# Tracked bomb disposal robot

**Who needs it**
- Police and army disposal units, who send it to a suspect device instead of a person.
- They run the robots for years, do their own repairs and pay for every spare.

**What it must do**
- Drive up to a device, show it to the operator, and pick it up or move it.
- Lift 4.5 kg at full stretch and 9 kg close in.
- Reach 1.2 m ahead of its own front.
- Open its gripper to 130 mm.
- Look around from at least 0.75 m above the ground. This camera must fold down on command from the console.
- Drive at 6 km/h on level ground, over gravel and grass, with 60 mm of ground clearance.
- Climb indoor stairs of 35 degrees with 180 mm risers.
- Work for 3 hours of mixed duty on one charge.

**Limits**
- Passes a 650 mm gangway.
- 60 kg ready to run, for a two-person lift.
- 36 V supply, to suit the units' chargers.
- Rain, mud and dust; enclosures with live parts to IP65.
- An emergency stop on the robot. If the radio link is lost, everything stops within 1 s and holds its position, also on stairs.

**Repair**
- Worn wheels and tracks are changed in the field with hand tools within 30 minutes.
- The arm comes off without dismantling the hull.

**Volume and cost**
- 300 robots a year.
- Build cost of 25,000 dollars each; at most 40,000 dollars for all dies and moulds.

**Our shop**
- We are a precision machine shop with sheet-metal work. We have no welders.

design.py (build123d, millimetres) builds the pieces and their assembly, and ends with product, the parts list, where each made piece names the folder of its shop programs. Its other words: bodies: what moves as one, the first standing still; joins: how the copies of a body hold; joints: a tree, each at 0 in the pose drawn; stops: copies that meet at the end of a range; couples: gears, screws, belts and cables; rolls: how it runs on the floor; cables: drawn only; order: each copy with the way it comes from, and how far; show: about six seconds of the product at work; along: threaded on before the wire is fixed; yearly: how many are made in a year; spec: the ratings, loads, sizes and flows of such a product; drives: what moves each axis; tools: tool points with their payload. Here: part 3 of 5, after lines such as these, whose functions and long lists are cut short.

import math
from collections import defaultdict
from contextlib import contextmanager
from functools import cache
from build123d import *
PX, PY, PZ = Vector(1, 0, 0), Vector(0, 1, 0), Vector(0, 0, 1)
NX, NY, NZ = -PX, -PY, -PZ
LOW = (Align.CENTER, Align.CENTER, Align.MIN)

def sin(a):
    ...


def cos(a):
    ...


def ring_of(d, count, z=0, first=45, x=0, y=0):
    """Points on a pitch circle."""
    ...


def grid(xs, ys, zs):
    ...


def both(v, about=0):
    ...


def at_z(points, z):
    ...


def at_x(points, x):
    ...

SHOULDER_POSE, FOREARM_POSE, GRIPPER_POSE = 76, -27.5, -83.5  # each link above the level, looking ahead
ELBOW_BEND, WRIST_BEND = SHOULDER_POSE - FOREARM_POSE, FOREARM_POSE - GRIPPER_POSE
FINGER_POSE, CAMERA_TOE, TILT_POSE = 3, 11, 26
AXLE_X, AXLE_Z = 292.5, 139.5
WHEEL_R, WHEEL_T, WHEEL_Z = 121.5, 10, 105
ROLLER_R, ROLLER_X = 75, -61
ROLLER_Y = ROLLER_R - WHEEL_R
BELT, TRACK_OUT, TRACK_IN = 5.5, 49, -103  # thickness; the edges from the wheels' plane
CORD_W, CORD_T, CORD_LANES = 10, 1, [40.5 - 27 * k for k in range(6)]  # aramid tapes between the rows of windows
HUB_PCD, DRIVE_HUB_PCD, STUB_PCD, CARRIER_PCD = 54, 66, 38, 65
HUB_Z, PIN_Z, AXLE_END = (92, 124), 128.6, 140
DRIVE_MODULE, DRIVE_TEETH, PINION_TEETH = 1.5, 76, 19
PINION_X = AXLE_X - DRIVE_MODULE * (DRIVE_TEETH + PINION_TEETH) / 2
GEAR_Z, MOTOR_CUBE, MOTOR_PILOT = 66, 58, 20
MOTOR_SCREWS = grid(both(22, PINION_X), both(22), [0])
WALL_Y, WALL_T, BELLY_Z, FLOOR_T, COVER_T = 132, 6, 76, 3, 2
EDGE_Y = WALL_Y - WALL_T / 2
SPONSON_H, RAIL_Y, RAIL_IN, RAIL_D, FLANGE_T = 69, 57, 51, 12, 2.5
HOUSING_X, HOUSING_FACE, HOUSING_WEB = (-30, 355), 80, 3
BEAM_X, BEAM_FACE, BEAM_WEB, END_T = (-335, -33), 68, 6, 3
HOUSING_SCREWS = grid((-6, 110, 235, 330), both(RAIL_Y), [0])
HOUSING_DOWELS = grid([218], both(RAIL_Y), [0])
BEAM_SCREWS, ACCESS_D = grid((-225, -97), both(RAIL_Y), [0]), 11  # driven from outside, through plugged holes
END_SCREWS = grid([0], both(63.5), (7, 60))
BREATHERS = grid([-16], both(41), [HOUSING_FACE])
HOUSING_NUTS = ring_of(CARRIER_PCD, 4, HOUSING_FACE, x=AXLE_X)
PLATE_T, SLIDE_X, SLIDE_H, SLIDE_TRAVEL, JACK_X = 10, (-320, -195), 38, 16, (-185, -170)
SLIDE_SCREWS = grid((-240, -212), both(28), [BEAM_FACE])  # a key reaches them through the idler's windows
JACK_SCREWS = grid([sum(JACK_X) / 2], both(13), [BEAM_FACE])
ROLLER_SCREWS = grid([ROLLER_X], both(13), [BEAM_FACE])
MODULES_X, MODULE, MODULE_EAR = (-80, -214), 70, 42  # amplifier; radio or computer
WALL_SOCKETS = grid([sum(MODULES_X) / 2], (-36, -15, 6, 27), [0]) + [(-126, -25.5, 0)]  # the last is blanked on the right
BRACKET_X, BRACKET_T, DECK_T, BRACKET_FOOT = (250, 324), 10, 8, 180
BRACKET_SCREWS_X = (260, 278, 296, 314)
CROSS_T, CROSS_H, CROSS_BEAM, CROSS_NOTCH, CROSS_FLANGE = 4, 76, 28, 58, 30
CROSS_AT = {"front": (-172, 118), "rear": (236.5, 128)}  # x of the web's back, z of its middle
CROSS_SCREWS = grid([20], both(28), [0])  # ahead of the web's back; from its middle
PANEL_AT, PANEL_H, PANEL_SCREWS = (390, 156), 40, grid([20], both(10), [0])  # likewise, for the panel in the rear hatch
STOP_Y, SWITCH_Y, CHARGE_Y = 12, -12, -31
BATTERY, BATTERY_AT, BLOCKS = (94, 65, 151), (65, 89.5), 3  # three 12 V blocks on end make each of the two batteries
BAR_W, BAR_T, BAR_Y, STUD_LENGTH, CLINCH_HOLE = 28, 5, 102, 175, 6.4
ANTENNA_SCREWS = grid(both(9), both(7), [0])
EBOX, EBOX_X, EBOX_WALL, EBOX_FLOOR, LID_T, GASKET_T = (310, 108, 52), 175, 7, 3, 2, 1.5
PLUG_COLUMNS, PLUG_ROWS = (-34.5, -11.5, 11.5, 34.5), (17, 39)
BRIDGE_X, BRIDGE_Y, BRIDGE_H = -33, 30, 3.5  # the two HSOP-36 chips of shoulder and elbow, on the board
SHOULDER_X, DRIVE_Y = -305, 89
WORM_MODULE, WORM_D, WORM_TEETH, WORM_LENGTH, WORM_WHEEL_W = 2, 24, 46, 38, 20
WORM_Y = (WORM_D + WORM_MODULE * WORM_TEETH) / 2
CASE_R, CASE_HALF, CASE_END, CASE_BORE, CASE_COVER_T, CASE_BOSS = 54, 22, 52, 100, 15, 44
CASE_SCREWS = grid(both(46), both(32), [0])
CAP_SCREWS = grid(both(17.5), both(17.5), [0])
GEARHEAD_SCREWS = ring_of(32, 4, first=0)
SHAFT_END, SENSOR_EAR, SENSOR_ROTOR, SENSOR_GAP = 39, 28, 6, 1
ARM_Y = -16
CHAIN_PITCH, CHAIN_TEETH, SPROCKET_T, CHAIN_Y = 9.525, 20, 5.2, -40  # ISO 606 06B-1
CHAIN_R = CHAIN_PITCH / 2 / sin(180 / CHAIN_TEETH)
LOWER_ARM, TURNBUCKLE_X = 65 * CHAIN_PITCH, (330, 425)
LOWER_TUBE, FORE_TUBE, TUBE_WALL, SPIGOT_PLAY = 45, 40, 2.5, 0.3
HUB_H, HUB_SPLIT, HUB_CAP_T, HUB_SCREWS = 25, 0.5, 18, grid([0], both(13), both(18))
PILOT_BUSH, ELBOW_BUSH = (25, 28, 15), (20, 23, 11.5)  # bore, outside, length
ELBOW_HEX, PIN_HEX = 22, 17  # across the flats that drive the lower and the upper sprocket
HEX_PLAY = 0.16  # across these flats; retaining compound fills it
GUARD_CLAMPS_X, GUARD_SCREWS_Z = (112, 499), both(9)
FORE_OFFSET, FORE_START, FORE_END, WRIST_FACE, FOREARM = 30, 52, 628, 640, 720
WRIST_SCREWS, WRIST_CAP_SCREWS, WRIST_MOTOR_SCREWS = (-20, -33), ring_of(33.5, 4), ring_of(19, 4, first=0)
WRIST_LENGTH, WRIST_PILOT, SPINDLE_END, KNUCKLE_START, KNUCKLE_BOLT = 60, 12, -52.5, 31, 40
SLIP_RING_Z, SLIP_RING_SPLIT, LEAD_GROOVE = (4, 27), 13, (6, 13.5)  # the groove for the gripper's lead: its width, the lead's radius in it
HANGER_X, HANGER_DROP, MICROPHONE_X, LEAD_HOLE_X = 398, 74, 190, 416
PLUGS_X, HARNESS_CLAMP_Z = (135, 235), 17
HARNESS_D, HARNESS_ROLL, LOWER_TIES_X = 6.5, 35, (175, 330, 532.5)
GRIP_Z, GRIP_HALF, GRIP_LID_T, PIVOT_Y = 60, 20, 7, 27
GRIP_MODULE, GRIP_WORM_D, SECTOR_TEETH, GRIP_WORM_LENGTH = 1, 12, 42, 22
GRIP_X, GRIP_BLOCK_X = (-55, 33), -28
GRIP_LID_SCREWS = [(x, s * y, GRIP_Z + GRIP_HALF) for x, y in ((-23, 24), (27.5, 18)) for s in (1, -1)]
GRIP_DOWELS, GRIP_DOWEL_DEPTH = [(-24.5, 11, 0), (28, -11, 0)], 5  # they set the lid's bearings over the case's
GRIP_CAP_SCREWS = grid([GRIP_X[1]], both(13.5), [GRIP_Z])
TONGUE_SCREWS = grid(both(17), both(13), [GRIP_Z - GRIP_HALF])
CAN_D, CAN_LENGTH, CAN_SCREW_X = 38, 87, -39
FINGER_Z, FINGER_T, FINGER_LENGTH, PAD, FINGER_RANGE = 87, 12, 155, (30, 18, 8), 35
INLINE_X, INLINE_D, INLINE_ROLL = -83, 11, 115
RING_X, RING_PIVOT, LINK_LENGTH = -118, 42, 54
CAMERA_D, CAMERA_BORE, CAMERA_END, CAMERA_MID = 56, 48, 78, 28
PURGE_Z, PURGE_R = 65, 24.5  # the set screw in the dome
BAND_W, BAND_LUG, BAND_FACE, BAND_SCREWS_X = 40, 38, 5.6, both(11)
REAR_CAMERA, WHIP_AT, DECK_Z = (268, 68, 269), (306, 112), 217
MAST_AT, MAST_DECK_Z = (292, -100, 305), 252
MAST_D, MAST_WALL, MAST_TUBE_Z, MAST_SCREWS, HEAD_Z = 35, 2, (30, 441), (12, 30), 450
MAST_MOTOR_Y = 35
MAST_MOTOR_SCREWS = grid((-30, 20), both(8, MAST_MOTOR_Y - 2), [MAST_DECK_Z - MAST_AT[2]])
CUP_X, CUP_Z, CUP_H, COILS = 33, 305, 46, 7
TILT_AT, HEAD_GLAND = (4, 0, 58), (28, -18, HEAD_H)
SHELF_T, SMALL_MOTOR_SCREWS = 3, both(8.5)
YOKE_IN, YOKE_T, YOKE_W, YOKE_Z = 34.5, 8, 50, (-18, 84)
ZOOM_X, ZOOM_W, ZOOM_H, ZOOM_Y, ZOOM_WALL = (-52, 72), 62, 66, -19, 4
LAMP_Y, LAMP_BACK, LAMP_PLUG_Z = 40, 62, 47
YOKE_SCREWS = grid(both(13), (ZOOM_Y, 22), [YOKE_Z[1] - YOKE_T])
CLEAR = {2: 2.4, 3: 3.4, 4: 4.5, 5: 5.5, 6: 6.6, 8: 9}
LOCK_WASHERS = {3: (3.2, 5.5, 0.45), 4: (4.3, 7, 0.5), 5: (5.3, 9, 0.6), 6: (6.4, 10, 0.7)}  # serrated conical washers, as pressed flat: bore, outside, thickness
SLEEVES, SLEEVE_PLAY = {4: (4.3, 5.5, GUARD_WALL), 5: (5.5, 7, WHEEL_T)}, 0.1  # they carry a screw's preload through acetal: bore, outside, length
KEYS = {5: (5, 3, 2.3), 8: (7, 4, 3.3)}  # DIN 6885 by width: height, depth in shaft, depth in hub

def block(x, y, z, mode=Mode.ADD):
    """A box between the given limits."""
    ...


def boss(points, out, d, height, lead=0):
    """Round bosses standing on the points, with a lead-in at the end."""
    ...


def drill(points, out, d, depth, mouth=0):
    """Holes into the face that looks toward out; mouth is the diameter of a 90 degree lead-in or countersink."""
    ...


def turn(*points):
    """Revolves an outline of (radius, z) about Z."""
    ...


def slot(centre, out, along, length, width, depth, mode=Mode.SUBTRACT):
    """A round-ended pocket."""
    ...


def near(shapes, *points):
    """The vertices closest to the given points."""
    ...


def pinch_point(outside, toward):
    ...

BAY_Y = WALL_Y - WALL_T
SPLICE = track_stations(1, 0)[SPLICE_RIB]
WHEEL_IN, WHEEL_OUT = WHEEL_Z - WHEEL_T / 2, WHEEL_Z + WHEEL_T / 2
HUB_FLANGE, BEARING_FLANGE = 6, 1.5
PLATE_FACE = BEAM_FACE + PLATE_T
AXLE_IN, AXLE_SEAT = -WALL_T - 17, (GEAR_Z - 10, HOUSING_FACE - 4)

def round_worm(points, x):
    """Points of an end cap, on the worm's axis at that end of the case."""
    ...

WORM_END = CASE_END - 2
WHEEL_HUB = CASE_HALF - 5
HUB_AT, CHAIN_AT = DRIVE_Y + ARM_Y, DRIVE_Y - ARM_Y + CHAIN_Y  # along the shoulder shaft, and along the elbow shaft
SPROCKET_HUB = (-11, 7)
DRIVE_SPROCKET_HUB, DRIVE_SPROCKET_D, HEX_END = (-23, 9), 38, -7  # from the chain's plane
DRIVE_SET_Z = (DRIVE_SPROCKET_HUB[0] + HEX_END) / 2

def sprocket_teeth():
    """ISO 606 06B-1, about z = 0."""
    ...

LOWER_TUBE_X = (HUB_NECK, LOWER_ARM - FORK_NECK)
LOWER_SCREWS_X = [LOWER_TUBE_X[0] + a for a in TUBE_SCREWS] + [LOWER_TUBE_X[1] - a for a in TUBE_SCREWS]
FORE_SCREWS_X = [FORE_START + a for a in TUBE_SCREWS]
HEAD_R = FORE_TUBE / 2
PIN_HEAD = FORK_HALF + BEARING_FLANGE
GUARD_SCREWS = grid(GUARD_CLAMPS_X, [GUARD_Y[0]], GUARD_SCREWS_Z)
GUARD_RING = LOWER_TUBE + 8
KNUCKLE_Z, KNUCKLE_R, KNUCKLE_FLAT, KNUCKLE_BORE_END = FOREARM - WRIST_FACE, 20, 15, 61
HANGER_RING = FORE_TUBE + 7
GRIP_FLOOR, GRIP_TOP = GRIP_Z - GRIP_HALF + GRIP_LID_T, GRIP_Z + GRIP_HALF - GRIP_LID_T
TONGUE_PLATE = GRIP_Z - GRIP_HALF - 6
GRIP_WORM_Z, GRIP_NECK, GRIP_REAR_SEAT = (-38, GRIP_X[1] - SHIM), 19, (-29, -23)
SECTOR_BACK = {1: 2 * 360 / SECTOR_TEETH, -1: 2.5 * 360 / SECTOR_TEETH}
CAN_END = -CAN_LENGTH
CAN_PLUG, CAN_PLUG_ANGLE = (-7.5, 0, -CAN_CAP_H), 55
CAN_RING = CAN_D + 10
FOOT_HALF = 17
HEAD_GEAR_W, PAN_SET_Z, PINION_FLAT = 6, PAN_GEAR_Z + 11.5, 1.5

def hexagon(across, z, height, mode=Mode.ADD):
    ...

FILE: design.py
@cache
def make_clinch_lock_nut():
    """A nylon ring in its collar holds a plug, which is too short to keep its preload"""
    with BuildPart() as part:
        turn((2.5, -1.5), (CLINCH_HOLE / 2, -1.5), (CLINCH_HOLE / 2, 0), (4.75, 0), (4.75, 5.2, 1), (2.5, 5.2))
    return part.part


@cache
def make_ring(bore, outside, width):
    """Washers, seals and the rings of bearings."""
    with BuildPart() as part:
        turn((bore / 2, 0), (outside / 2, 0), (outside / 2, width), (bore / 2, width))
    return part.part


@cache
def make_bearing_ring(outer, bore, outside, width, flange=0):
    """The flange, if any, lies at the top."""
    split_at = bore + 0.32 * (outside - bore)
    with BuildPart() as part:
        add(make_ring(split_at + 0.1, outside, width) if outer else make_ring(bore, split_at, width))
        if outer and flange:
            add(Pos(0, 0, width - flange) * make_ring(outside - 1, outside + 2 * flange, flange))
    return part.part


@cache
def make_dowel(d, length):
    with BuildPart() as part:
        turn((0, 0), (d / 2, 0, d / 10), (d / 2, length, d / 10), (0, length))
    return part.part


@cache
def make_key(width, length):
    """Lies along Z, with its underside at x = 0."""
    with BuildPart() as part:
        slot((0, 0, 0), NX, PZ, length, width, KEYS[width][0], Mode.ADD)
    return part.part


@cache
def make_ring_screw(m, length):
    """A thumb screw; its pull ring lies folded toward X."""
    with BuildPart() as part:
        turn((0, -length), (m / 2, -length, 0.1 * m), (m / 2, 0), (4.5, 0), (4.5, 12, 1), (0, 12))
        with Locations((9, 0, 9)):
            Torus(9, 0.8)
    return part.part


@cache
def make_bush(bore, outside, length, flange=0):
    """The flange, if any, lies at the top."""
    with BuildPart() as part:
        add(make_ring(bore + 0.04, outside, length))
        if flange:
            add(Pos(0, 0, length - flange) * make_ring(outside - 1, outside + 7, flange))
    return part.part


@cache
def make_bridge_chip():
    with BuildPart() as part:
        block(both(5.5), both(7.95), (0, BRIDGE_H))
        block(both(7.1), both(5.7), (0, 0.3))  # the two rows of legs
    return part.part


@cache
def make_block(length, width, height):
    with BuildPart() as part:
        Box(length, width, height, align=LOW)
    return part.part


@cache
def make_gland():
    with BuildPart() as part:
        turn((0, -8), (6, -8), (6, 5.5), (8.35, 5.5), (8.35, 17), (6, 22), (0, 22))
        hexagon(15, 0, 3.5)
        drill([(0, 0, 22)], PZ, 6.6, 30)
    return part.part


@cache
def make_gland_plug():
    with BuildPart() as part:
        turn((0, -6), (8, -6, 0.8), (8, 0), (0, 0))
        hexagon(19, 0, 4)
    return part.part


SOCKET_THREAD, SOCKET_OUT, SOCKET_NECK = 8, 34, 15


@cache
def make_bulkhead_socket(angled):
    """With its cable plug; an angled one leaves toward X."""
    with BuildPart() as part:
        turn((0, -SOCKET_THREAD), (8, -SOCKET_THREAD, 0.8), (8, 0), (9.5, 0), (9.5, 2), (8, 2), (8, 4), (9.5, 4), (9.5, 12), (8, 12), (8, SOCKET_NECK + 9, 2), (0, SOCKET_NECK + 9))
        if angled:
            boss([(0, 0, SOCKET_NECK)], PX, 13, SOCKET_OUT - 10, 1)
        else:
            boss([(0, 0, SOCKET_NECK)], PZ, 13, SOCKET_OUT - SOCKET_NECK, 1)
    return part.part


@cache
def make_stop_button():
    """z = 0 on the panel's face."""
    with BuildPart() as part:
        turn((0, -30), (7.5, -30), (7.5, -11), (8, -11), (8, 0), (11, 0), (11, 3), (7, 5), (7, 11), (14.5, 11), (14.5, 18, 3), (0, 20))
    return part.part


@cache
def make_charge_socket():
    """With its sealing cap; z = 0 on the panel's face."""
    with BuildPart() as part:
        turn((0, -18), (7, -18), (7, -11), (8, -11), (8, 0), (10, 0), (10, 2), (8, 2), (8, 4), (9.5, 4), (9.5, 14, 1), (0, 14))
    return part.part

@cache
def make_ring_nut():
    with BuildPart() as part:
        hexagon(19, 0, 3)
        drill([(0, 0, 0)], NZ, 16, 3)
    return part.part


@cache
def make_toggle_switch():
    with BuildPart() as part:
        block(both(6.5), both(4), (-13, -3))
        block(both(5), both(0.4), (-18, -13))
        turn((0, -3), (3, -3), (3, 5), (1.35, 5), (1.65, 13.5), (0, 14.7))
    return part.part


@cache
def make_panel_nut():
    with BuildPart() as part:
        hexagon(8, 0, 1.6)
        drill([(0, 0, 0)], NZ, 6, 1.6)
    return part.part


@cache
def make_lock_pin():
    """A detent pin; z = 0 on the axle's axis, and its ball stands out just beyond the axle."""
    with BuildPart() as part:
        turn((0, -17), (2.5, -17, 0.8), (2.5, 14.5), (4, 14.5), (4, 27, 1), (0, 27))
        with Locations((1.5, 0, -11.6)):
            Sphere(1.5)
    return part.part


# ================================================================ bought units
TRACK_MOTOR_LENGTH = 192


@cache
def make_track_motor():
    """Right-angle gearhead, motor, brake and encoder; origin where its output's axis meets the wall"""
    half = MOTOR_CUBE / 2
    with BuildPart() as part:
        block(both(half), both(half), (0, MOTOR_CUBE))
        boss([(0, 0, 0)], NZ, MOTOR_PILOT - 0.04, 3, 0.5)
        boss([(-half, 0, half)], NX, 56, 150)
        boss([(-half - 150, 0, half)], NX, 52, TRACK_MOTOR_LENGTH - 150, 2)
        drill([(0, 0, MOTOR_CUBE)], PZ, 14.1, 20)
        drill([(x - PINION_X, y, 0) for x, y, _ in MOTOR_SCREWS], NZ, 6, 13)
    return part.part


@cache
def make_track_motor_shaft():
    with BuildPart() as part:
        turn((0, MOTOR_CUBE - 20), (7, MOTOR_CUBE - 20), (7, GEAR_Z + 7.5, 0.5), (0, GEAR_Z + 7.5))
        block((0, 9), both(2.5), both(6, GEAR_Z))
    return part.part


def gearmotor(d, head, length, screws, m, shaft, pilot):
    """Face at z = 0, body below; its boss centres it in a hole of the pilot's diameter."""
    bore, r = shaft / 2 + 0.05, pilot / 2 - 0.02
    turn((bore, 2), (r, 2, 0.3), (r, 0), (d / 2, 0, 0.5), (d / 2, -head), (d / 2 - 0.6, -head), (d / 2 - 0.6, -length, 1), (0, -length), (0, -10), (bore, -10))
    drill(screws, PZ, m, 2 * m + 1)


def tang_shaft(d, length, tang, depth):
    turn((0, -10), (d / 2, -10), (d / 2, length - depth), (0, length - depth))
    with BuildSketch(Plane.XY.offset(length - depth)) as blade:
        Circle(d / 2)
        Rectangle(d, tang, mode=Mode.INTERSECT)
    extrude(blade.sketch, depth)


ARM_MOTOR_LENGTH, WRIST_MOTOR_LENGTH, GRIP_MOTOR_LENGTH, HEAD_MOTOR_LENGTH = 160, 145, 80, 57


@cache
def make_arm_motor():
    with BuildPart() as part:
        gearmotor(40, 62, ARM_MOTOR_LENGTH, GEARHEAD_SCREWS, 4, 12, 16)
    return part.part


@cache
def make_arm_motor_shaft():
    with BuildPart() as part:
        tang_shaft(12, 14.5, 4.96, 6.5)
    return part.part


@cache
def make_wrist_motor():
    with BuildPart() as part:
        gearmotor(32, 55, WRIST_MOTOR_LENGTH, WRIST_MOTOR_SCREWS, 3, 10, WRIST_PILOT)
    return part.part


@cache
def make_wrist_motor_shaft():
    with BuildPart() as part:
        tang_shaft(10, 14, 4.96, 7)
    return part.part


@cache
def make_gripper_motor():
    with BuildPart() as part:
        gearmotor(26, 38, GRIP_MOTOR_LENGTH, WRIST_MOTOR_SCREWS, 3, 6, WRIST_PILOT)
    return part.part


@cache
def make_gripper_motor_shaft():
    with BuildPart() as part:
        tang_shaft(6, 13.5, 2.96, 4.5)
    return part.part


@cache
def make_head_motor():
    with BuildPart() as part:
        gearmotor(22, 26, HEAD_MOTOR_LENGTH, grid([0], SMALL_MOTOR_SCREWS, [0]), 2, 4, 8)
    return part.part


TILT_GEARBOX, TILT_MOTOR_LENGTH = (26, 28, 36), 26


@cache
def make_tilt_motor():
    """A worm gearbox, with its motor hanging from it toward -Y."""
    a, b, depth = TILT_GEARBOX
    with BuildPart() as part:
        with BuildSketch():
            RectangleRounded(a, b, 3)
        extrude(amount=-depth)
        boss([(0, 0, 0)], PZ, 7.96, 2, 0.3)
        boss([(0, -b / 2, -depth / 2)], NY, 22, TILT_MOTOR_LENGTH, 1)
        drill([(0, 0, 2)], PZ, 4.1, 12)
        drill(grid([0], SMALL_MOTOR_SCREWS, [0]), PZ, 2, 5)
    return part.part


@cache
def make_slip_ring():
    """The stator; the wrist cap's screws pass through it."""
    with BuildPart() as part:
        turn((SLIP_RING_SPLIT, SLIP_RING_Z[0]), (FORE_TUBE / 2, SLIP_RING_Z[0], 0.3), (FORE_TUBE / 2, SLIP_RING_Z[1], 0.5), (SLIP_RING_SPLIT, SLIP_RING_Z[1]))
        drill(at_z(WRIST_CAP_SCREWS, SLIP_RING_Z[1]), PZ, CLEAR[3], SLIP_RING_Z[1])
    return part.part


@cache
def make_slip_ring_rotor():
    """Its lead leaves through the peg that the knuckle drives."""
    (width, radius), outside = LEAD_GROOVE, SLIP_RING_SPLIT - 0.05
    with BuildPart() as part:
        turn((8.02, SLIP_RING_Z[0] + 0.5, 0.5), (outside, SLIP_RING_Z[0] + 0.5), (outside, KNUCKLE_START - 0.2), (8.02, KNUCKLE_START - 0.2))
        boss([(radius, 0, KNUCKLE_START - 2)], PZ, width - 0.1, 7, 0.5)
    return part.part


@cache
def make_head_motor_shaft():
    with BuildPart() as part:
        turn((0, -10), (2, -10), (2, 14, 0.3), (0, 14))
        block((PINION_FLAT, 3), both(2), (6, 14), Mode.SUBTRACT)
    return part.part


MAST_MOTOR_FACE, MAST_SHAFT_END = FOOT_HALF + 1.5, -FOOT_HALF - 20


@cache
def make_mast_motor():
    """Worm gearbox on the mast's axis, with its motor lying forward below it."""
    low = MAST_DECK_Z - MAST_AT[2]
    with BuildPart() as part:
        with BuildSketch(Plane.XZ.offset(-MAST_MOTOR_FACE)):
            with Locations((-15, low)):
                RectangleRounded(92, 80, 5, align=(Align.CENTER, Align.MIN))
        extrude(amount=2 * (MAST_MOTOR_FACE - MAST_MOTOR_Y))
        block((-82, -61), both(16, MAST_MOTOR_Y), (low + 4, low + 46))
        boss([(-82, MAST_MOTOR_Y - 2, low + 25)], NX, 36, 106, 3)
        boss(grid((-45, 20), [MAST_MOTOR_Y + 8], [low + 80]), PZ, 7, 5, 1)
        drill([(0, MAST_MOTOR_FACE, 0)], NY, 16.1, 26)
        drill(MAST_MOTOR_SCREWS, NZ, 5, 12)
    return part.part


@cache
def make_mast_motor_shaft():
    """Z is the mast's -Y."""
    with BuildPart() as part:
        turn((0, -MAST_MOTOR_FACE - 26), (8, -MAST_MOTOR_FACE - 26), (8, -FOOT_HALF - 1.2), (23, -FOOT_HALF - 1.2), (23, -FOOT_HALF), (7.98, -FOOT_HALF),
             (7.98, -MAST_SHAFT_END, 0.5), (0, -MAST_SHAFT_END))
        drill([(0, 0, -MAST_SHAFT_END)], PZ, 8, 20)
    return part.part


@cache
def make_angle_sensor():
    """It has no bearing: its magnet rotor is bonded to the output shaft, and turns in an air gap."""
    with BuildPart() as part:
        slot((0, 0, 0), NZ, PY, 2 * SENSOR_EAR + 12, 20, 3, Mode.ADD)
        boss([(0, 0, 0)], PZ, 30, 18, 1)
        drill([(0, 0, 0)], NZ, SENSOR_ROTOR + 2 * SENSOR_GAP, 10 + SENSOR_GAP)
        drill(grid([0], both(SENSOR_EAR), [3]), PZ, CLEAR[4], 3)
    return part.part


@cache
def make_angle_sensor_shaft():
    with BuildPart() as part:
        turn((0, -3.5), (SENSOR_ROTOR / 2, -3.5), (SENSOR_ROTOR / 2, 10), (0, 10))
        block(both(4), both(1.48), (-9, -3.5))
    return part.part


@cache
def make_chain_sprocket():
    """Hub toward -Z, with an M5 set screw on one flat of its hexagon."""
    with BuildPart() as part:
        sprocket_teeth()
        turn((0, SPROCKET_HUB[0]), (20, SPROCKET_HUB[0], 1), (20, SPROCKET_HUB[1], 1), (0, SPROCKET_HUB[1]))
        hexagon(PIN_HEX, SPROCKET_HUB[0], SPROCKET_HUB[1] - SPROCKET_HUB[0], Mode.SUBTRACT)
        drill([(0, 20, -7)], PY, 5, 20)
    return part.part


@cache
def make_chain():
    """A turnbuckle in the rear run sets the tension."""
    run, step = round(LOWER_ARM / CHAIN_PITCH), 360 / CHAIN_TEETH
    first = (90 - ELBOW_BEND) / step % 1
    half = [(s * CHAIN_PITCH, CHAIN_R) if s <= run else (LOWER_ARM + CHAIN_R * sin((s - run) * step), CHAIN_R * cos((s - run) * step))
            for s in (first + k for k in range(run + CHAIN_TEETH // 2))]
    with BuildPart() as part:
        for z in (-6, 2.9):
            with BuildSketch(Plane.XY.offset(z)):
                with Locations((LOWER_ARM / 2, 0)):
                    SlotCenterToCenter(LOWER_ARM, 2 * CHAIN_R + 8.2)
                    SlotCenterToCenter(LOWER_ARM, 2 * CHAIN_R - 8.2, mode=Mode.SUBTRACT)
            extrude(amount=3.1)
        boss([(x, y, -3) for x, y in half] + [(LOWER_ARM - x, -y, -3) for x, y in half], PZ, 6.35, 6)
        a, b = TURNBUCKLE_X
        block((a + 8, b - 8), both(5, -CHAIN_R), both(7), Mode.SUBTRACT)
        for x in (a, b - 8):
            block((x, x + 8), both(4.1, -CHAIN_R), both(6))
        boss([(a, -CHAIN_R, 0)], PX, 6, b - a)
        boss([(a + 20, -CHAIN_R, 0)], PX, 10, b - a - 40, 1)
    return part.part


BATTERY_SOCKET = (0, 22, BATTERY[2])


@cache
def make_battery():
    with BuildPart() as part:
        with BuildSketch(Plane.XZ):
            RectangleRounded(BATTERY[0], BATTERY[2], 4, align=(Align.CENTER, Align.MIN))
        extrude(amount=BATTERY[1] / 2, both=True)
        boss([BATTERY_SOCKET], PZ, 14, 11, 1)
    return part.part


@cache
def make_module(length, width, height, ear, m):
    """A boxed unit with two ears along Y"""
    with BuildPart() as part:
        with BuildSketch():
            RectangleRounded(length, width, 3)
        extrude(amount=height)
        block(both(min(length / 2 - 3, 12)), both(ear + m + 1), (0, 3))
        drill(grid([0], both(ear), [3]), PZ, CLEAR[m], 3)
    return part.part


@cache
def make_camera_module():
    """Lens and infrared ring; its front is z = 1."""
    with BuildPart() as part:
        turn((0, 1), (8, 1), (8, 7), (23.9, 7), (23.9, 50), (0, 50))
        boss(ring_of(28, 12, 7), NZ, 5, 6, 1.2)
    return part.part


@cache
def make_window(d):
    with BuildPart() as part:
        Cylinder(d / 2, 3, align=LOW)
    return part.part


@cache
def make_zoom_block():
    with BuildPart() as part:
        with BuildSketch(Plane.YZ.offset(-25)):
            with Locations((0, ZOOM_WALL)):
                RectangleRounded(50, 56, 10, align=(Align.CENTER, Align.MIN))
        extrude(amount=78)
        boss([(-25, 0, ZOOM_H / 2)], NX, 40, 22, 2)
        drill([(x, 0, ZOOM_WALL) for x, y, _ in YOKE_SCREWS if y == ZOOM_Y], NZ, 4, 10)
    return part.part


@cache
def make_lamp():
    """White lamp above, infrared lamp in the chin; origin as the zoom camera's."""
    with BuildPart() as part:
        with BuildSketch(Plane.XZ) as side:
            Polygon((-78, -36), (-40, -36), (-40, 0), (LAMP_BACK - 8, 0), (LAMP_BACK, 8), (LAMP_BACK, 54), (LAMP_BACK - 8, 62), (-78, 62), align=None)
            fillet(near(side.vertices(), (-78, 62)), 10)
        extrude(amount=26, both=True)
        drill([(-78, 0, 26), (-78, 0, -16)], NX, 34, 3)
        drill([(LAMP_BACK, 0, LAMP_PLUG_Z)], PX, 8, 7)
        drill([(x, y - LAMP_Y, 0) for x, y, _ in YOKE_SCREWS if y != ZOOM_Y], NZ, 4, 10)
    return part.part


COIL_LENGTH = 11 * COILS + 7


@cache
def make_coiled_lead():
    """Plug at z = 0, coils below it."""
    coils = [p for k in range(COILS) for p in ((9, -4 - 11 * k), (13.5, -7 - 11 * k), (13.5, -11 - 11 * k), (9, -14 - 11 * k))]
    with BuildPart() as part:
        turn((4, 14), (10.15, 14, 1), (10.15, 0), (12, 0), (12, -3), *coils, (9, -COIL_LENGTH), (4, -COIL_LENGTH))
    return part.part


def spring_base(r, low, high):
    return [p for k in range(int((high - low) / 4)) for p in ((r - 1.2, low + 4 * k), (r, low + 4 * k + 2))] + [(r - 1.2, high)]


@cache
def make_thick_antenna():
    with BuildPart() as part:
        turn((0, 0), (17, 0), (17, 14, 2), *spring_base(14.5, 14, 104), (18, 104, 2), (18, 126), (22, 128), (22, 140), (21, 141), (22, 142), (22, 438, 1.5), (0, 438))
        drill(ANTENNA_SCREWS, NZ, 3, 9)
    return part.part


@cache
def make_thin_antenna():
    with BuildPart() as part:
        turn((0, -DECK_T), (4, -DECK_T, 0.8), (4, 0), (12.5, 0), (12.5, 34, 1), *spring_base(13, 34, 100), (13.5, 100), (13.5, 160), (12, 162), (12, 400), (14, 400), (14, 430, 3), (0, 430))
    return part.part


PLUG_D = 15


@cache
def make_arm_plug():
    """A mated pair of round plugs, along Z."""
    r = PLUG_D / 2
    with BuildPart() as part:
        turn((0, -42), (4, -42), (6, -26), (r, -26), (r, -8), (r - 1, -8), (r - 1, -5), (r, -5), (r, 26), (6, 26), (4, 42), (0, 42))
    return part.part


INLINE_HALF = 23


@cache
def make_inline_plug():
    """A mated pair along Z, with a coupling nut in the middle."""
    r, end = INLINE_D / 2, INLINE_HALF
    with BuildPart() as part:
        turn((0, -end), (3, -end), (r, -16), (r, -6), (r - 1, -6), (r - 1, -5), (r, -5), (r, 5), (r - 1, 5), (r - 1, 6), (r, 6), (r, 16), (3, end), (0, end))
    return part.part


PLUG_NECK, PLUG_TAIL = 9, 30


@cache
def make_angled_plug(angle):
    """On its M8 bulkhead socket; the lead leaves at that angle from Z, toward X."""
    with BuildPart() as part:
        turn((0, -5), (4, -5, 0.5), (4, 0), (5.5, 0), (5.5, PLUG_NECK + 5, 2), (0, PLUG_NECK + 5))
        boss([(0, 0, PLUG_NECK)], Vector(sin(angle), 0, cos(angle)), 9, PLUG_TAIL, 2)
    return part.part


@cache
def make_microphone():
    with BuildPart() as part:
        turn((0, -22), (PLUG_D / 2, -22, 2), (PLUG_D / 2, 6), (7, 8), (7, 26, 3), (0, 26))
    return part.part


@cache
def make_cable_tie(tube_d, held_d):
    """Round a tube along X, and a plug or leads on its +Z side."""
    big, small = tube_d / 2, held_d / 2
    slope = math.degrees(math.asin((big - small) / (big + small)))
    with BuildPart() as part:
        with BuildSketch(Plane.YZ):
            for t, mode in ((1.2, Mode.ADD), (0, Mode.SUBTRACT)):
                with BuildLine():
                    a, b = Vector(cos(slope), sin(slope)) * (big + t), Vector(0, big + small) + Vector(cos(slope), sin(slope)) * (small + t)
                    ThreePointArc(a, (0, -big - t), (-a.X, a.Y))
                    ThreePointArc(b, (0, big + 2 * small + t), (-b.X, b.Y))
                    Line(a, b)
                    Line((-a.X, a.Y), (-b.X, b.Y))
                make_face(mode=mode)
        extrude(amount=2.3, both=True)
    return part.part


@cache
def make_grommet(bore, hole=9):
    r = hole / 2
    with BuildPart() as part:
        turn((bore / 2, -4), (r + 0.3, -4, 0.5), (r + 0.3, 0), (r + 2, 0), (r + 2, 2, 0.8), (bore / 2, 2))
    return part.part


# ================================================================ where each copy sits, on which body, and when it goes in
PLACES, BODIES, JOINS, STEPS = defaultdict(list), defaultdict(list, hull=[]), [], [[]]
N = {}  # the copies that joints, couples and drives refer to


def facing(point, out, x=None):
    return Plane(origin=point, z_dir=out, x_dir=x).location


class Bench:
    """Sets copies down in one frame."""

    def __init__(self, frame=Location(), body="hull"):
        self.frame, self.body = frame, body

    def moved(self, place=Location(), body=None):
        return Bench(self.frame * place, body or self.body)

    def at(self, *point):
        return [round(v, 3) for v in (self.frame * Pos(*point)).position]

    def way(self, vector):
        return [round(v, 6) for v in (self.frame * Pos(vector)).position - self.frame.position]

    def copy(self, piece, place=Location(), body=None):
        PLACES[piece].append(self.frame * place)
        BODIES[body or self.body].append(name := f"{piece}-{len(PLACES[piece])}")
        return name

    def step(self, names, way, travel, **words):
        STEPS[-1].append({"put": names, "from": self.way(way), "travel": travel, **words} if STEPS[-1] else {"put": names})

    def put(self, piece, place=Location(), way=PZ, travel=60, body=None, **joins):
        """One copy in a step of its own; press=other (or glue, clamp, snap) joins it."""
        self.step([name := self.copy(piece, place, body)], way, travel)
        JOINS.extend([name, other, kind] for kind, other in joins.items())
        return name

    def wind(self, piece, place=Location()):
        STEPS[-1].append({"put": [name := self.copy(piece, place)], "in_place": "wound"})
        return name

    def screws(self, piece, points, out, lift=0, travel=None):
        """Screws, nuts or washers on the face that looks toward out, lifted by what lies between."""
        names = [self.copy(piece, facing(Vector(p) + out * lift, out)) for p in points]
        self.step(names, out, travel or (4 + int(piece.rpartition("x")[2]) if "screw" in piece else 14))
        return names

    def short_screws(self, piece, points, out, lift=0, travel=None):
        """Screws that clamp less than their diameter stretch too little; a lock washer keeps their preload."""
        m = int(piece.rpartition("M")[2][0])
        self.screws(f"Lock washer M{m}", points, out, lift, travel)
        self.screws(piece, points, out, lift + LOCK_WASHERS[m][2], travel)

    def sleeved_screws(self, piece, sleeve, points, out):
        """Through acetal: the sleeve carries the preload, and the conical washer follows the creep."""
        self.screws(sleeve, points, out, -SLEEVES[int(piece.rpartition("M")[2][0])][2])
        self.short_screws(piece, points, out)

    def ring_screws(self, piece, points, out, ring, lift=0):
        """Their rings lie toward that way."""
        for point in points:
            self.put(piece, facing(Vector(point) + out * lift, out, ring), out, 25)

    def unit(self, fixed, moving, place, body, way=PZ, travel=60, turn_by=0):
        """The two parts of a bought unit that turns."""
        self.step(names := [self.copy(fixed, place), self.copy(moving, place * Rot(0, 0, turn_by), body)], way, travel)
        return names

    def bearing(self, size, place, seat, inner_body, way, travel=30):
        """seat: what its outer ring is pressed into, if anything."""
        outer, inner = self.unit(f"Bearing {size} outer", f"Bearing {size} inner", place, inner_body, way, travel)
        JOINS.extend([[outer, seat, "press"]] * bool(seat))
        return inner

    def screw_in(self, piece, module, travel):
        """A worm goes in along its axis, turning through the teeth of its wheel."""
        self.step([name := self.copy(piece)], PZ, travel, lead=round(math.pi * module, 4), at=self.at(0, 0, 0))
        return name

    @contextmanager
    def group(self, name, way, travel, last=None):
        """Built aside, then brought in as one; last: a short move that ends its way in."""
        STEPS.append([])
        yield
        steps = STEPS.pop()
        STEPS[-1].append({"group": name, "steps": steps})
        first = all("group" in step for step in STEPS[-1])
        way_in = {"path": [self.way(last), self.way(way * travel)]} if last else {"from": self.way(way), "travel": travel}
        STEPS[-1].append({"put": ["@" + name]} | ({} if first else way_in))


def link(point, elevation):
    return Plane(origin=point, x_dir=(-cos(elevation), 0, sin(elevation)), z_dir=(sin(elevation), 0, cos(elevation))).location


def meshed(tooth, toward, teeth, pinion_teeth):
    """How far a pinion that lies toward that angle is turned, when the wheel has a tooth at the other."""
    return toward + 180 + 180 / pinion_teeth + (toward - tooth) * teeth / pinion_teeth


HAND = {-1: "left", 1: "right"}
HULL = Bench()
SIDE = {s: Bench(facing((0, s * WALL_Y, AXLE_Z), PY * s, PX)) for s in HAND}
WORM_CASE = {s: Bench(facing((SHOULDER_X, s * DRIVE_Y, AXLE_Z), NY, PX)) for s in HAND}
LOWER = Bench(link((SHOULDER_X, ARM_Y, AXLE_Z), SHOULDER_POSE), "lower arm")
FORE = LOWER.moved(Pos(LOWER_ARM, 0, 0) * Rot(0, ELBOW_BEND, 0), "forearm")
FORE_AXIS = FORE.moved(Pos(0, 0, FORE_OFFSET))
WRIST = FORE_AXIS.moved(facing((WRIST_FACE, 0, 0), PX, NZ))
GRIPPER = FORE_AXIS.moved(Pos(FOREARM, 0, 0) * Rot(0, WRIST_BEND, 0), "gripper")
CAMERA_LINK = GRIPPER.moved(Pos(RING_X, 0, GRIP_Z + RING_PIVOT) * Rot(0, CAMERA_TOE, 0))
CAMERAS = {"gripper": CAMERA_LINK.moved(Pos(0, 0, LINK_LENGTH + BAND_LUG)), "forearm": FORE_AXIS.moved(Pos(HANGER_X, 0, -HANGER_DROP)), "rear": HULL.moved(Pos(REAR_CAMERA))}
BOX = HULL.moved(Pos(EBOX_X, 0, BELLY_Z))
MAST = HULL.moved(Pos(MAST_AT), "mast")
PAN = MAST.moved(Pos(0, 0, HEAD_Z), "pan")
TILT = PAN.moved(Pos(TILT_AT) * Rot(0, -TILT_POSE, 0), "tilt")
ZOOM = TILT.moved(Pos(0, ZOOM_Y, YOKE_Z[1]))
GRIPPER_PLUG = GRIPPER.moved(facing((GRIP_X[0], 0, GRIP_Z), PX, PZ) * Pos(0, 0, CAN_END) * facing(CAN_PLUG, NZ, NX))
INLINE = GRIPPER.moved(Pos(INLINE_X, 0, GRIP_Z) * Rot(-INLINE_ROLL, 0, 0))
LAMP_PLUG = TILT.moved(facing((LAMP_BACK, LAMP_Y, YOKE_Z[1] + LAMP_PLUG_Z), PX, NZ))
ARM_AXIS = {-1: ("shoulder", "lower arm", 0), 1: ("elbow", "elbow drive", ELBOW_BEND)}  # name, body of the output, its turn against the lower arm


def output_bench(s):
    """On the output shaft of a worm drive: Z toward the arm, X through its keys."""
    _, body, turned = ARM_AXIS[s]
    return WORM_CASE[s].moved(Rot(0, 0, 180 - SHOULDER_POSE + turned) * Rot(90 - 90 * s, 0, 0), body)


def worm_bench(s):
    name, _, turned = ARM_AXIS[s]
    return WORM_CASE[s].moved(facing((0, WORM_Y, 0), PX, NY) * Rot(0, 0, WORM_TEETH * (90 - SHOULDER_POSE + turned)), f"{name} worm")


def case_cover(case, out, name, body):
    cover = case.moved(facing(out * CASE_HALF, out, PX))
    with cover.group(name, PZ, 140):
        seat = cover.put("Case cover")
        inner = cover.bearing("6005", Pos(0, 0, -3), seat, body, NZ)
        cover.put("Shaft seal 25", Pos(0, 0, CASE_COVER_T - 4), press=seat)
    return inner


def fit_worm_drive(s):
    (name, body, _), case, output, worm = ARM_AXIS[s], WORM_CASE[s], output_bench(s), worm_bench(s)
    inward = PZ * s
    with case.group(f"{name} drive", inward, 60):
        seat = case.put("Worm case")
        with output.group(f"{name} shaft", PZ, 70):
            shaft = N[name, "shaft"] = output.put(f"{name.capitalize()} shaft")
            for turned in (0, 180):
                output.moved(Rot(0, 0, turned)).put("Key 8x32", Pos(12.5 - KEYS[8][1], 0, 0), PX, 12)
            N[name, "wheel"] = output.put("Worm wheel", way=NZ, travel=70)
            output.put("Wheel spacer", Pos(0, 0, -WHEEL_HUB - 2), NZ, 30)
        for out, side in ((inward, "inner"), (-inward, "outer")):
            JOINS.append([case_cover(case, out, f"{name} {side} cover", body), shaft, "press"])
        case.screws("Button screw M6x25", CASE_SCREWS, inward, CASE_HALF + CASE_COVER_T)
        N[name, "worm"] = worm.screw_in("Arm worm", WORM_MODULE, 110)
        for out in (PX, NX):
            inner = case.bearing("7002", facing(out * (WORM_END - 9) + PY * WORM_Y, out), seat, worm.body, out)
            JOINS.append([inner, N[name, "worm"], "press"])
        case.put("Arm shim", facing((-WORM_END, WORM_Y, 0), NX), NX, 10)
        case.put("Worm cap", facing((-CASE_END, WORM_Y, 0), NX, PZ), NX, 20)
        case.screws("Button screw M4x12", round_worm(CAP_SCREWS, -CASE_END), NX, 6)
        if s < 0:
            output.put("Key 8x40", Pos(12.5 - KEYS[8][1], 0, HUB_AT), PX, 12)
        else:
            sprocket = output.moved(Pos(0, 0, CHAIN_AT))
            with sprocket.group("drive sprocket", PZ, 30):
                N["lower sprocket"] = sprocket.put("Drive sprocket")
                sprocket.put("Pilot bush", Pos(0, 0, DRIVE_SPROCKET_HUB[1] - PILOT_BUSH[2]), travel=25, press=N["lower sprocket"])
            JOINS.append([N["lower sprocket"], shaft, "glue"])  # retaining compound
            sprocket.screws("Set screw M5x8", [(0, (ELBOW_HEX - HEX_PLAY) / 2 + 8, DRIVE_SET_Z)], PY)
    side = SIDE[s].moved(Pos(SHOULDER_X, 0, 0))
    side.screws("Cap screw M6x35", CASE_SCREWS, PZ)
    side.step([side.copy("Angle sensor"), rotor := output.copy("Angle sensor shaft", facing((0, 0, DRIVE_Y - WALL_Y), NZ, PX))], PZ, 30)
    JOINS.append([rotor, shaft, "glue"])  # retaining compound
    side.short_screws("Button screw M4x8", grid([0], both(SENSOR_EAR), [3]), PZ)


def fit_arm_motor(s):
    name, case, worm = ARM_AXIS[s][0], WORM_CASE[s], worm_bench(s)
    plate = case.moved(facing((CASE_END, WORM_Y, 0), PX, PZ))
    with plate.group(f"{name} motor", PZ, 25):
        plate.put("Motor plate")
        motor = "Arm motor" if s < 0 else "Elbow motor"
        N[name, "motor"] = [plate.copy(motor, facing((0, 0, 6), NZ, PX)), worm.copy(f"{motor} shaft", facing((0, 0, CASE_END + 6), NZ, PX))]
        plate.step(N[name, "motor"], PZ, 30)
        plate.short_screws("Button screw M4x10", at_z(GEARHEAD_SCREWS, 3), NZ)
    plate.screws("Cap screw M4x12", at_z(CAP_SCREWS, 6), PZ, travel=ARM_MOTOR_LENGTH + 30)


def fit_carrier(side, place, name):
    carrier = side.moved(place)
    with carrier.group(name, PZ, 80):
        carrier.put("Shaft seal 20", Pos(0, 0, 10), press=carrier.put("Bearing carrier"))
    carrier.screws("Cap screw M5x10", ring_of(CARRIER_PCD, 4, 5), PZ)


def fit_end(side, piece, x, out):
    end = side.moved(facing((x, 0, 0), out, PY * out.X))
    end.put(piece, travel=20)
    end.screws("Countersunk screw M4x10", [(y, z, END_T) for _, y, z in END_SCREWS], PZ)


def fit_track_drive(s):
    side, hand = SIDE[s], HAND[s]
    axle = side.moved(Pos(AXLE_X, 0, 0), f"{hand} sprocket")
    fit_carrier(side, facing((AXLE_X, 0, -WALL_T), NZ, PX), f"{hand} inner carrier")
    motor, turned = side.moved(Pos(PINION_X, 0, 0)), meshed(180, 180, DRIVE_TEETH, PINION_TEETH)
    with motor.group(f"{hand} track motor", PZ, 40):
        N[hand, "motor"] = motor.unit("Track motor", "Track motor shaft", Location(), f"{hand} pinion", turn_by=turned)
        N[hand, "pinion"] = motor.put("Drive pinion", Pos(0, 0, GEAR_Z) * Rot(0, 0, turned), body=f"{hand} pinion", travel=25, glue=N[hand, "motor"][1])
    side.screws("Button screw M6x16", MOTOR_SCREWS, NZ, WALL_T)
    with axle.group(f"{hand} axle", PZ, 110):
        shaft = N[hand, "axle"] = axle.put("Drive axle")
        axle.put("Key 8x16", Pos(12 - KEYS[8][1], 0, GEAR_Z), PX, 12)
        N[hand, "gear"] = axle.put("Drive gear", Pos(0, 0, GEAR_Z), travel=100, press=shaft)
        for z, out, travel in ((4 - WALL_T, NZ, 30), (AXLE_SEAT[1], PZ, 70)):
            JOINS.append([axle.moved(body="hull").bearing("6004", facing((0, 0, z), out), None, axle.body, out, travel), shaft, "press"])
    with side.group(f"{hand} housing", PZ, 150):
        housing = side.put("Drive housing")
        JOINS.extend([nut, housing, "press"] for nut in side.screws("Clinch nut", HOUSING_NUTS, NZ, HOUSING_WEB))
        JOINS.extend([nut, housing, "press"] for nut in side.screws("Clinch lock nut", BREATHERS, NZ, HOUSING_WEB))
    side.screws("Button screw M6x16", HOUSING_SCREWS, NZ, WALL_T)
    fit_carrier(side, Pos(AXLE_X, 0, HOUSING_FACE), f"{hand} outer carrier")
    fit_end(side, "Housing end", HOUSING_X[1], PX)
    fit_end(side, "Bulkhead", HOUSING_X[0], NX)
    side.screws("Sealing washer", BREATHERS, PZ)
    side.screws("Bright screw M5x12", BREATHERS, PZ, 1)


def fit_idler_beam(s):
    side = SIDE[s]
    for x, piece in zip(MODULES_X, ("Track amplifier", "Radio" if s > 0 else "Computer")):
        side.put(piece, Pos(x, 0, 0), travel=30)
        side.short_screws("Button screw M4x8", grid([x], both(MODULE_EAR), [3]), PZ)
    *sockets, last = [(x, s * BAY_Y, AXLE_Z + y) for x, y, _ in WALL_SOCKETS]
    HULL.screws("Bulkhead socket", sockets, PY * -s)
    HULL.screws("Bulkhead socket" if s < 0 else "Gland plug", [last], PY * -s)
    with side.group(f"{HAND[s]} beam", PZ, 80):
        beam = side.put("Idler beam")
        fit_end(side, "Beam end", BEAM_X[0], NX)
        side.put("Jack block", travel=20)
        side.screws("Button screw M5x20", JACK_SCREWS, PZ, 12)
        for wheel, plate, place, screws in (("idler", "Idler slide", Location(), SLIDE_SCREWS),
                                            ("roller", "Roller bracket", Pos(ROLLER_X, 0) * Rot(0, 0, 90 + 90 * s) * Pos(-ROLLER_X, 0), ROLLER_SCREWS)):
            x, y = free_axles(s)[wheel]
            side.put(plate, place, travel=20)
            side.screws("Button screw M6x16", screws, PZ, PLATE_T)
            N[HAND[s], wheel, "axle"] = side.put("Stub axle", Pos(x, y, 0), travel=20)
            side.screws("Button screw M5x14", ring_of(STUB_PCD, 4, PLATE_FACE + 6, x=x, y=y), PZ)
        side.screws("Cap screw M6x40", [(SLIDE_X[1] + 40, 0, BEAM_FACE + 6)], PX)  # pushes the idler forward
    side.screws("Cap screw M6x20", BEAM_SCREWS, PZ, RAIL_D, travel=BEAM_FACE + 20)
    JOINS.extend([plug, beam, "press"] for plug in side.screws("Access plug", BEAM_SCREWS, PZ, BEAM_FACE))


def free_axles(s):
    """In the side frame, whose Y points up on the left and down on the right."""
    return {"idler": (-AXLE_X, 0), "roller": (ROLLER_X, -s * ROLLER_Y)}


def fit_track(s):
    """The strip is laid round the wheels and screwed shut; the left one's splice happens to lie at the idler."""
    track = SIDE[s].moved(Pos(0, 0, WHEEL_Z) * Rot(0, 0, 90 - 90 * s))
    cords = [track.wind("Track cord", Pos(0, 0, z)) for z in CORD_LANES]
    N[HAND[s], "track"] = track.wind("Track")
    JOINS.extend([N[HAND[s], "track"], cord, "overmould"] for cord in cords)
    splice, outside, inside = track.moved(SPLICE), grid([0], [WHEEL_R + BELT], CORD_LANES), grid([0], [WHEEL_R - CORD_T - 0.1], CORD_LANES)
    splice.screws("Splice washer", outside, PY)
    splice.screws("Bright screw M4x16", outside, PY, 1)
    for piece, lift in (("Splice washer", 0), ("Lock nut M4", 1)):
        splice.screws(piece, inside, NY, lift, travel=10)


def fit_wheels(s):
    side, hand = SIDE[s], HAND[s]
    lock = facing((0, 0, PIN_Z), PY * -s, PZ)
    for wheel, (x, y) in free_axles(s).items():
        hub = side.moved(Pos(x, y, 0), f"{hand} {wheel}")
        with hub.group(hub.body, PZ, 60):
            seat = hub.put(f"{wheel.capitalize()} hub")
            N[hand, wheel] = hub.put(wheel.capitalize(), Pos(0, 0, WHEEL_Z), NZ, 30)
            if wheel == "idler":
                hub.sleeved_screws("Button screw M5x16", "Wheel sleeve", ring_of(HUB_PCD, 4, WHEEL_IN), NZ)
            else:
                hub.screws("Bright screw M5x25", ring_of(HUB_PCD, 4, WHEEL_OUT + HUB_FLANGE), PZ)
                hub.screws("Lock nut M5", ring_of(HUB_PCD, 4, WHEEL_IN), NZ)
            hub.put("Hub spacer", Pos(0, 0, HUB_Z[0] + 7), travel=40, body="hull")
            for z, out in zip(HUB_Z, (NZ, PZ)):
                hub.bearing("F6804", facing(Vector(0, 0, z) - out * 7, out), seat, "hull", out)
        hub.put("Axle washer", Pos(0, 0, HUB_Z[1]), travel=25, body="hull")
        hub.put("Lock pin", lock, PY * -s, 40, "hull", snap=N[hand, wheel, "axle"])
    hub = side.moved(Pos(AXLE_X, 0, 0), f"{hand} sprocket")
    with hub.group(hub.body, PZ, 60):
        hub.put("Drive hub")
        N[hand, "sprocket"] = hub.put("Sprocket", Pos(0, 0, WHEEL_Z), NZ, 30)
        hub.sleeved_screws("Button screw M5x16", "Wheel sleeve", ring_of(DRIVE_HUB_PCD, 6, WHEEL_IN, 30), NZ)
    hub.put("Lock pin", lock * Pos(0, 0, 2), PY * -s, 40, snap=N[hand, "axle"])
    fit_track(s)

def fit_side(s):
    with SIDE[s].group(f"{HAND[s]} side", PZ, 120):
        wall = HULL.put("Side wall", facing((0, s * EDGE_Y - WALL_T / 2, AXLE_Z), NY, PX))
        SIDE[s].put("Battery pad", facing((BATTERY_AT[0], 0, -WALL_T), NZ, PX), NZ, 10, glue=wall)
        JOINS.extend([dowel, wall, "press"] for dowel in SIDE[s].screws("Dowel 6x16", HOUSING_DOWELS, PZ, -WALL_T))
        fit_worm_drive(s)
        fit_track_drive(s)
        fit_idler_beam(s)
        fit_arm_motor(s)
        fit_mast_base() if s < 0 else fit_rear_deck()
        screw_to_wall(s, [(x, AXLE_Z + RAIL_Y) for x in BRACKET_SCREWS_X], BRACKET_T if s < 0 else DECK_T)


def screw_to_wall(s, points, thickness):
    """From the bay; the screws end 1 mm short of the wall's outer face."""
    points = [(x, s * BAY_Y, z) for x, z in points]
    HULL.screws("Washer M5", points, PY * -s, thickness)
    HULL.screws(f"Button screw M5x{thickness + WALL_T}", points, PY * -s, thickness + 1)


def fit_cross_members(s):
    for end, (x, z) in CROSS_AT.items():
        if s < 0:
            HULL.put("Cross member", facing((x, 0, z), NX, NY if end == "front" else PY), PY, 30)
        screw_to_wall(s, [(x - ahead, z + up) for ahead, up, _ in CROSS_SCREWS], CROSS_T)


def fit_rear_panel():
    x, z = PANEL_AT
    HULL.put("Rear panel", facing((x, 0, z), NX, PY), PX, 60)
    for s in HAND:
        screw_to_wall(s, [(x - ahead, z + up) for ahead, up, _ in PANEL_SCREWS], CROSS_T)
    for piece, y in (("Stop button", STOP_Y), ("Charge socket", CHARGE_Y)):
        HULL.put(piece, facing((x, y, z), PX), PX, 35)
        HULL.put("Ring nut", facing((x - CROSS_T, y, z), NX, PZ), NX, 30)
    HULL.put("Main switch", facing((x - CROSS_T + 3, SWITCH_Y, z), PX, PZ), NX, 22)
    HULL.put("Panel nut", facing((x, SWITCH_Y, z), PX), PX, 20)


def fit_round_camera(name, way, band_place=Location()):
    camera = CAMERAS[name]
    shell = camera.moved(facing((CAMERA_MID, 0, 0), NX, PY))
    with camera.group(f"{name} camera", way, 40):
        seat = shell.put("Camera shell")
        shell.put("Camera module", way=NZ, glue=seat)
        with shell.group(f"{name} bezel", NZ, 20):
            bezel = shell.put("Camera bezel")
            shell.put("Camera window", Pos(0, 0, -6), travel=20, glue=bezel)
        JOINS.append([bezel, seat, "glue"])
        shell.screws("Cable gland", [(0, 0, CAMERA_END)], PZ)
        shell.screws("Set screw M4x6", [(PURGE_R - 0.5, 0, PURGE_Z)], PX)
        camera.put("Camera band", band_place, PX, 70, clamp=seat)
    return camera.moved(band_place)


BAND_SCREWS = grid(BAND_SCREWS_X, [BAND_FACE], [-BAND_LUG])


def pinch(bench, outside, toward):
    bench.screws("Cap screw M4x16", [pinch_point(outside, toward)], PX.cross(toward))


def fit_lower_arm():
    with LOWER.group("lower arm", PX, 120):
        hub = LOWER.put("Shoulder hub")
        arm_tube = LOWER.put("Lower tube", way=PX)
        for x in GUARD_CLAMPS_X:
            LOWER.put("Guard clamp", Pos(x, 0, 0), PX, LOWER_TUBE_X[1] - x + 20, clamp=arm_tube)
            pinch(LOWER.moved(Pos(x, 0, 0)), GUARD_RING, NZ)
        fork = LOWER.put("Elbow fork", Pos(LOWER_ARM, 0, 0), PX)
        for out in (PZ, NZ):
            LOWER.short_screws("Button screw M6x12", grid(LOWER_SCREWS_X, [0], [0]), out, LOWER_TUBE / 2)
        for x in LOWER_TIES_X:
            JOINS.append([LOWER.wind("Arm tie", Pos(x, 0, 0) * Rot(-HARNESS_ROLL, 0, 0)), arm_tube, "tie"])
        for out in (PY, NY):
            LOWER.put("Elbow bush", facing(PX * LOWER_ARM + out * (PIN_HEAD - ELBOW_BUSH[2]), out), out, 20, press=fork)
    LOWER.put("Hub cap", way=NX, travel=30, clamp=N["shoulder", "shaft"])
    JOINS.append([hub, N["shoulder", "shaft"], "clamp"])
    LOWER.screws("Cap screw M6x30", at_x(HUB_SCREWS, -HUB_CAP_T), NX)


def fit_wrist():
    spindle = WRIST.moved(body="wrist")
    with WRIST.group("wrist", PZ, WRIST_LENGTH + WRIST_MOTOR_LENGTH + 20):
        seat = WRIST.put("Wrist housing")
        N["wrist motor"] = WRIST.unit("Wrist motor", "Wrist motor shaft", Pos(0, 0, -WRIST_LENGTH), "wrist", NZ, 30)
        WRIST.screws("Button screw M3x8", at_z(WRIST_MOTOR_SCREWS, 4 - WRIST_LENGTH), PZ)
        with WRIST.group("wrist spindle", PZ, 70):
            shaft = spindle.put("Wrist spindle")
            for z, way in ((-44, NZ), (-5, PZ)):
                JOINS.append([WRIST.bearing("6803", Pos(0, 0, z), seat, "wrist", way, 70), shaft, "press"])
        with WRIST.group("wrist cap", PZ, 70):
            cap = WRIST.put("Wrist cap")
            WRIST.put("Shaft seal 17", Pos(0, 0, 1), travel=10, press=cap)
        stator, _ = WRIST.unit("Slip ring", "Slip ring rotor", Location(), "wrist", PZ, 70)
        WRIST.screws("Button screw M3x35", WRIST_CAP_SCREWS, PZ, SLIP_RING_Z[1])
    for out in (PY, NY):
        WRIST.short_screws("Button screw M4x8", grid([0], [0], WRIST_SCREWS), out, FORE_TUBE / 2)
    clamp = WRIST.moved(facing((0, 0, HARNESS_CLAMP_Z), NX, PZ))
    clamp.put("Harness clamp", way=PX, travel=60, clamp=stator)
    pinch(clamp, HANGER_RING, NZ)
    N["knuckle"] = spindle.put("Knuckle")
    spindle.screws("Bright screw M6x35", [(0, KNUCKLE_FLAT + 2, KNUCKLE_BOLT)], PY)


def fit_forearm():
    with FORE.group("forearm", Vector(0.24, 0, 1).normalized(), 80):
        head = FORE.put("Elbow head")
        arm_tube = FORE_AXIS.put("Forearm tube", way=PX)
        for out in (PY, NY):
            FORE_AXIS.short_screws("Button screw M5x12", grid(FORE_SCREWS_X, [0], [0]), out, FORE_TUBE / 2)
        hanger = FORE_AXIS.moved(Pos(HANGER_X, 0, 0))
        hanger.put("Camera hanger", way=PX, travel=FORE_END - HANGER_X + 30, clamp=arm_tube)
        pinch(hanger, HANGER_RING, NY)
        FORE_AXIS.put("Grommet", facing((LEAD_HOLE_X, FORE_TUBE / 2, 0), PY), PY, 10, press=arm_tube)
        fit_wrist()
    pin = FORE.put("Elbow pin", facing((0, 0, 0), PY, PX), PY, 90)
    FORE.put("Dowel 8x40", facing((-HEAD_R, 0, 0), PX), NX, 50, press=head)
    sprocket = FORE.moved(facing((0, CHAIN_Y, 0), NY, PX))
    N["upper sprocket"] = sprocket.put("Chain sprocket", travel=30, glue=pin)  # retaining compound
    sprocket.screws("Set screw M5x10", [(0, (PIN_HEX - HEX_PLAY) / 2 + 10, -7)], PY)
    N["chain"] = LOWER.wind("Chain", facing((0, CHAIN_Y, 0), PY, PX))
    LOWER.put("Chain guard", facing((0, 0, 0), PY, PX), NY, 40)
    LOWER.sleeved_screws("Button screw M4x10", "Guard sleeve", GUARD_SCREWS, NY)
    fit_round_camera("forearm", NY, Rot(0, 180, 0)).screws("Cap screw M4x20", BAND_SCREWS, PY, 6)
    for piece, x, roll in (*[("Arm plug", x, 0) for x in PLUGS_X], ("Microphone", MICROPHONE_X, 180)):
        station = FORE_AXIS.moved(Pos(x, 0, 0) * Rot(roll, 0, 0))
        held = station.put(piece, facing((0, 0, (FORE_TUBE + PLUG_D) / 2), PX), travel=20)
        for along in (-16, 16) if piece == "Arm plug" else (-5,):
            tie = station.wind("Cable tie", Pos(along, 0, 0))
            JOINS.extend([tie, other, "tie"] for other in (arm_tube, held))


def fit_gripper():
    worm = GRIPPER.moved(facing((0, 0, GRIP_Z), PX, PY) * Rot(0, 0, -SECTOR_TEETH * FINGER_POSE), "gripper worm")
    fingers = {s: GRIPPER.moved(Pos(0, s * PIVOT_Y, GRIP_Z) * Rot(0, 0, s * FINGER_POSE), f"{HAND[-s]} finger") for s in HAND}
    with GRIPPER.group("gripper", PX, 60):
        case = GRIPPER.put("Gripper case")
        GRIPPER.bearing("719-8", facing((GRIP_REAR_SEAT[0], 0, GRIP_Z), PX), case, worm.body, PX, 70)
        for s, finger in fingers.items():
            GRIPPER.bearing("6800", Pos(0, s * PIVOT_Y, GRIP_FLOOR - 5), case, finger.body, PZ, 45)
            sector = finger.moved(Rot(0, 0, -s * (90 + SECTOR_BACK[s])))
            with finger.group(f"{finger.body} sector", PZ, 45):
                finger.put(f"{HAND[-s].capitalize()} finger pin")
                N[finger.body] = sector.put("Worm sector", way=NZ, travel=40)
                sector.put("Dowel 4x18", facing((0, -9, 0), PY), PY, 25, press=N[finger.body])
        JOINS.extend([dowel, case, "press"] for dowel in GRIPPER.screws("Dowel 3x8", GRIP_DOWELS, PZ, GRIP_TOP - GRIP_DOWEL_DEPTH))
        with GRIPPER.group("gripper lid", PZ, 30):
            lid = GRIPPER.put("Gripper lid")
            for s, finger in fingers.items():
                GRIPPER.bearing("6800", Pos(0, s * PIVOT_Y, GRIP_TOP), lid, finger.body, NZ, 10)
        GRIPPER.screws("Countersunk screw M3x12", GRIP_LID_SCREWS, PZ)
        N["gripper worm"] = worm.screw_in("Gripper worm", GRIP_MODULE, 80)
        JOINS.append([GRIPPER.bearing("71800", facing((GRIP_WORM_Z[1] - 5, 0, GRIP_Z), PX), case, worm.body, PX), N["gripper worm"], "press"])
        GRIPPER.put("Gripper shim", facing((GRIP_WORM_Z[1], 0, GRIP_Z), PX), PX, 10)
        GRIPPER.put("Thrust cap", facing((GRIP_X[1], 0, GRIP_Z), PX, PY), PX, 10)
        GRIPPER.screws("Cap screw M3x10", GRIP_CAP_SCREWS, PX, 4)
        for s, finger in fingers.items():
            blade = finger.moved(Pos(0, 0, FINGER_Z - GRIP_Z) * Rot(90 - 90 * s, 0, 0))
            with finger.group(finger.body, PZ, 30):
                seat = blade.put("Finger")
                N[finger.body, "pad"] = blade.put("Finger pad", facing((FINGER_LENGTH - PAD[0] / 2, PAD[2] - PIVOT_Y, 0), NY, PX), NY, 10, glue=seat)
            blade.screws("Bright screw M4x20", [(0, 10, 0)], PY)
        can = GRIPPER.moved(facing((GRIP_X[0], 0, GRIP_Z), PX, PZ))
        with can.group("gripper motor", NZ, 30):
            seat = can.put("Motor can")
            N["gripper motor"] = [can.copy("Gripper motor", Pos(0, 0, 8)), worm.copy("Gripper motor shaft", Pos(0, 0, GRIP_X[0] + 8))]
            can.step(N["gripper motor"], NZ, 120)
            can.screws("Button screw M3x8", at_z(WRIST_MOTOR_SCREWS, 12), PZ)
            can.put("Can cap", Pos(0, 0, CAN_END), NZ, 10, glue=seat)
            GRIPPER_PLUG.put("Gripper plug", travel=10)
        for out in (PY, NY):
            GRIPPER.screws("Button screw M3x8", [(CAN_SCREW_X, 0, GRIP_Z)], out, GRIP_HALF)
        ring = GRIPPER.moved(Pos(RING_X, 0, GRIP_Z))
        ring.put("Camera ring", way=NX, clamp=seat)
        pinch(ring, CAN_RING, NZ)
        CAMERA_LINK.put("Camera link", facing((0, BAND_FACE + 5, 0), NY, PX), PY, 10)
        CAMERA_LINK.screws("Bright screw M6x16", [(0, BAND_FACE + 5, 0)], PY)
        fit_round_camera("gripper", NY).ring_screws("Ring screw M4x20", BAND_SCREWS, PY, NZ, 5)
        held = INLINE.put("Inline plug", facing((0, 0, (CAN_D + INLINE_D) / 2), PX), travel=20)
        tie = INLINE.wind("Can tie", Pos(11, 0, 0))
        JOINS.extend([tie, other, "tie"] for other in (seat, held))
        N["tongue"] = GRIPPER.put("Gripper tongue", way=NZ, travel=10)
        GRIPPER.screws("Button screw M4x12", at_z(TONGUE_SCREWS, TONGUE_PLATE), NZ)
    WRIST.moved(body="wrist").screws("Button screw M8x30", [(0, KNUCKLE_FLAT, KNUCKLE_Z)], PY)


def rear_plug_way(point):
    """The upper row leaves upward, the batteries' plugs sideways."""
    return PZ if point[2] == PLUG_ROWS[1] else Vector(0, point[1], 0).normalized()
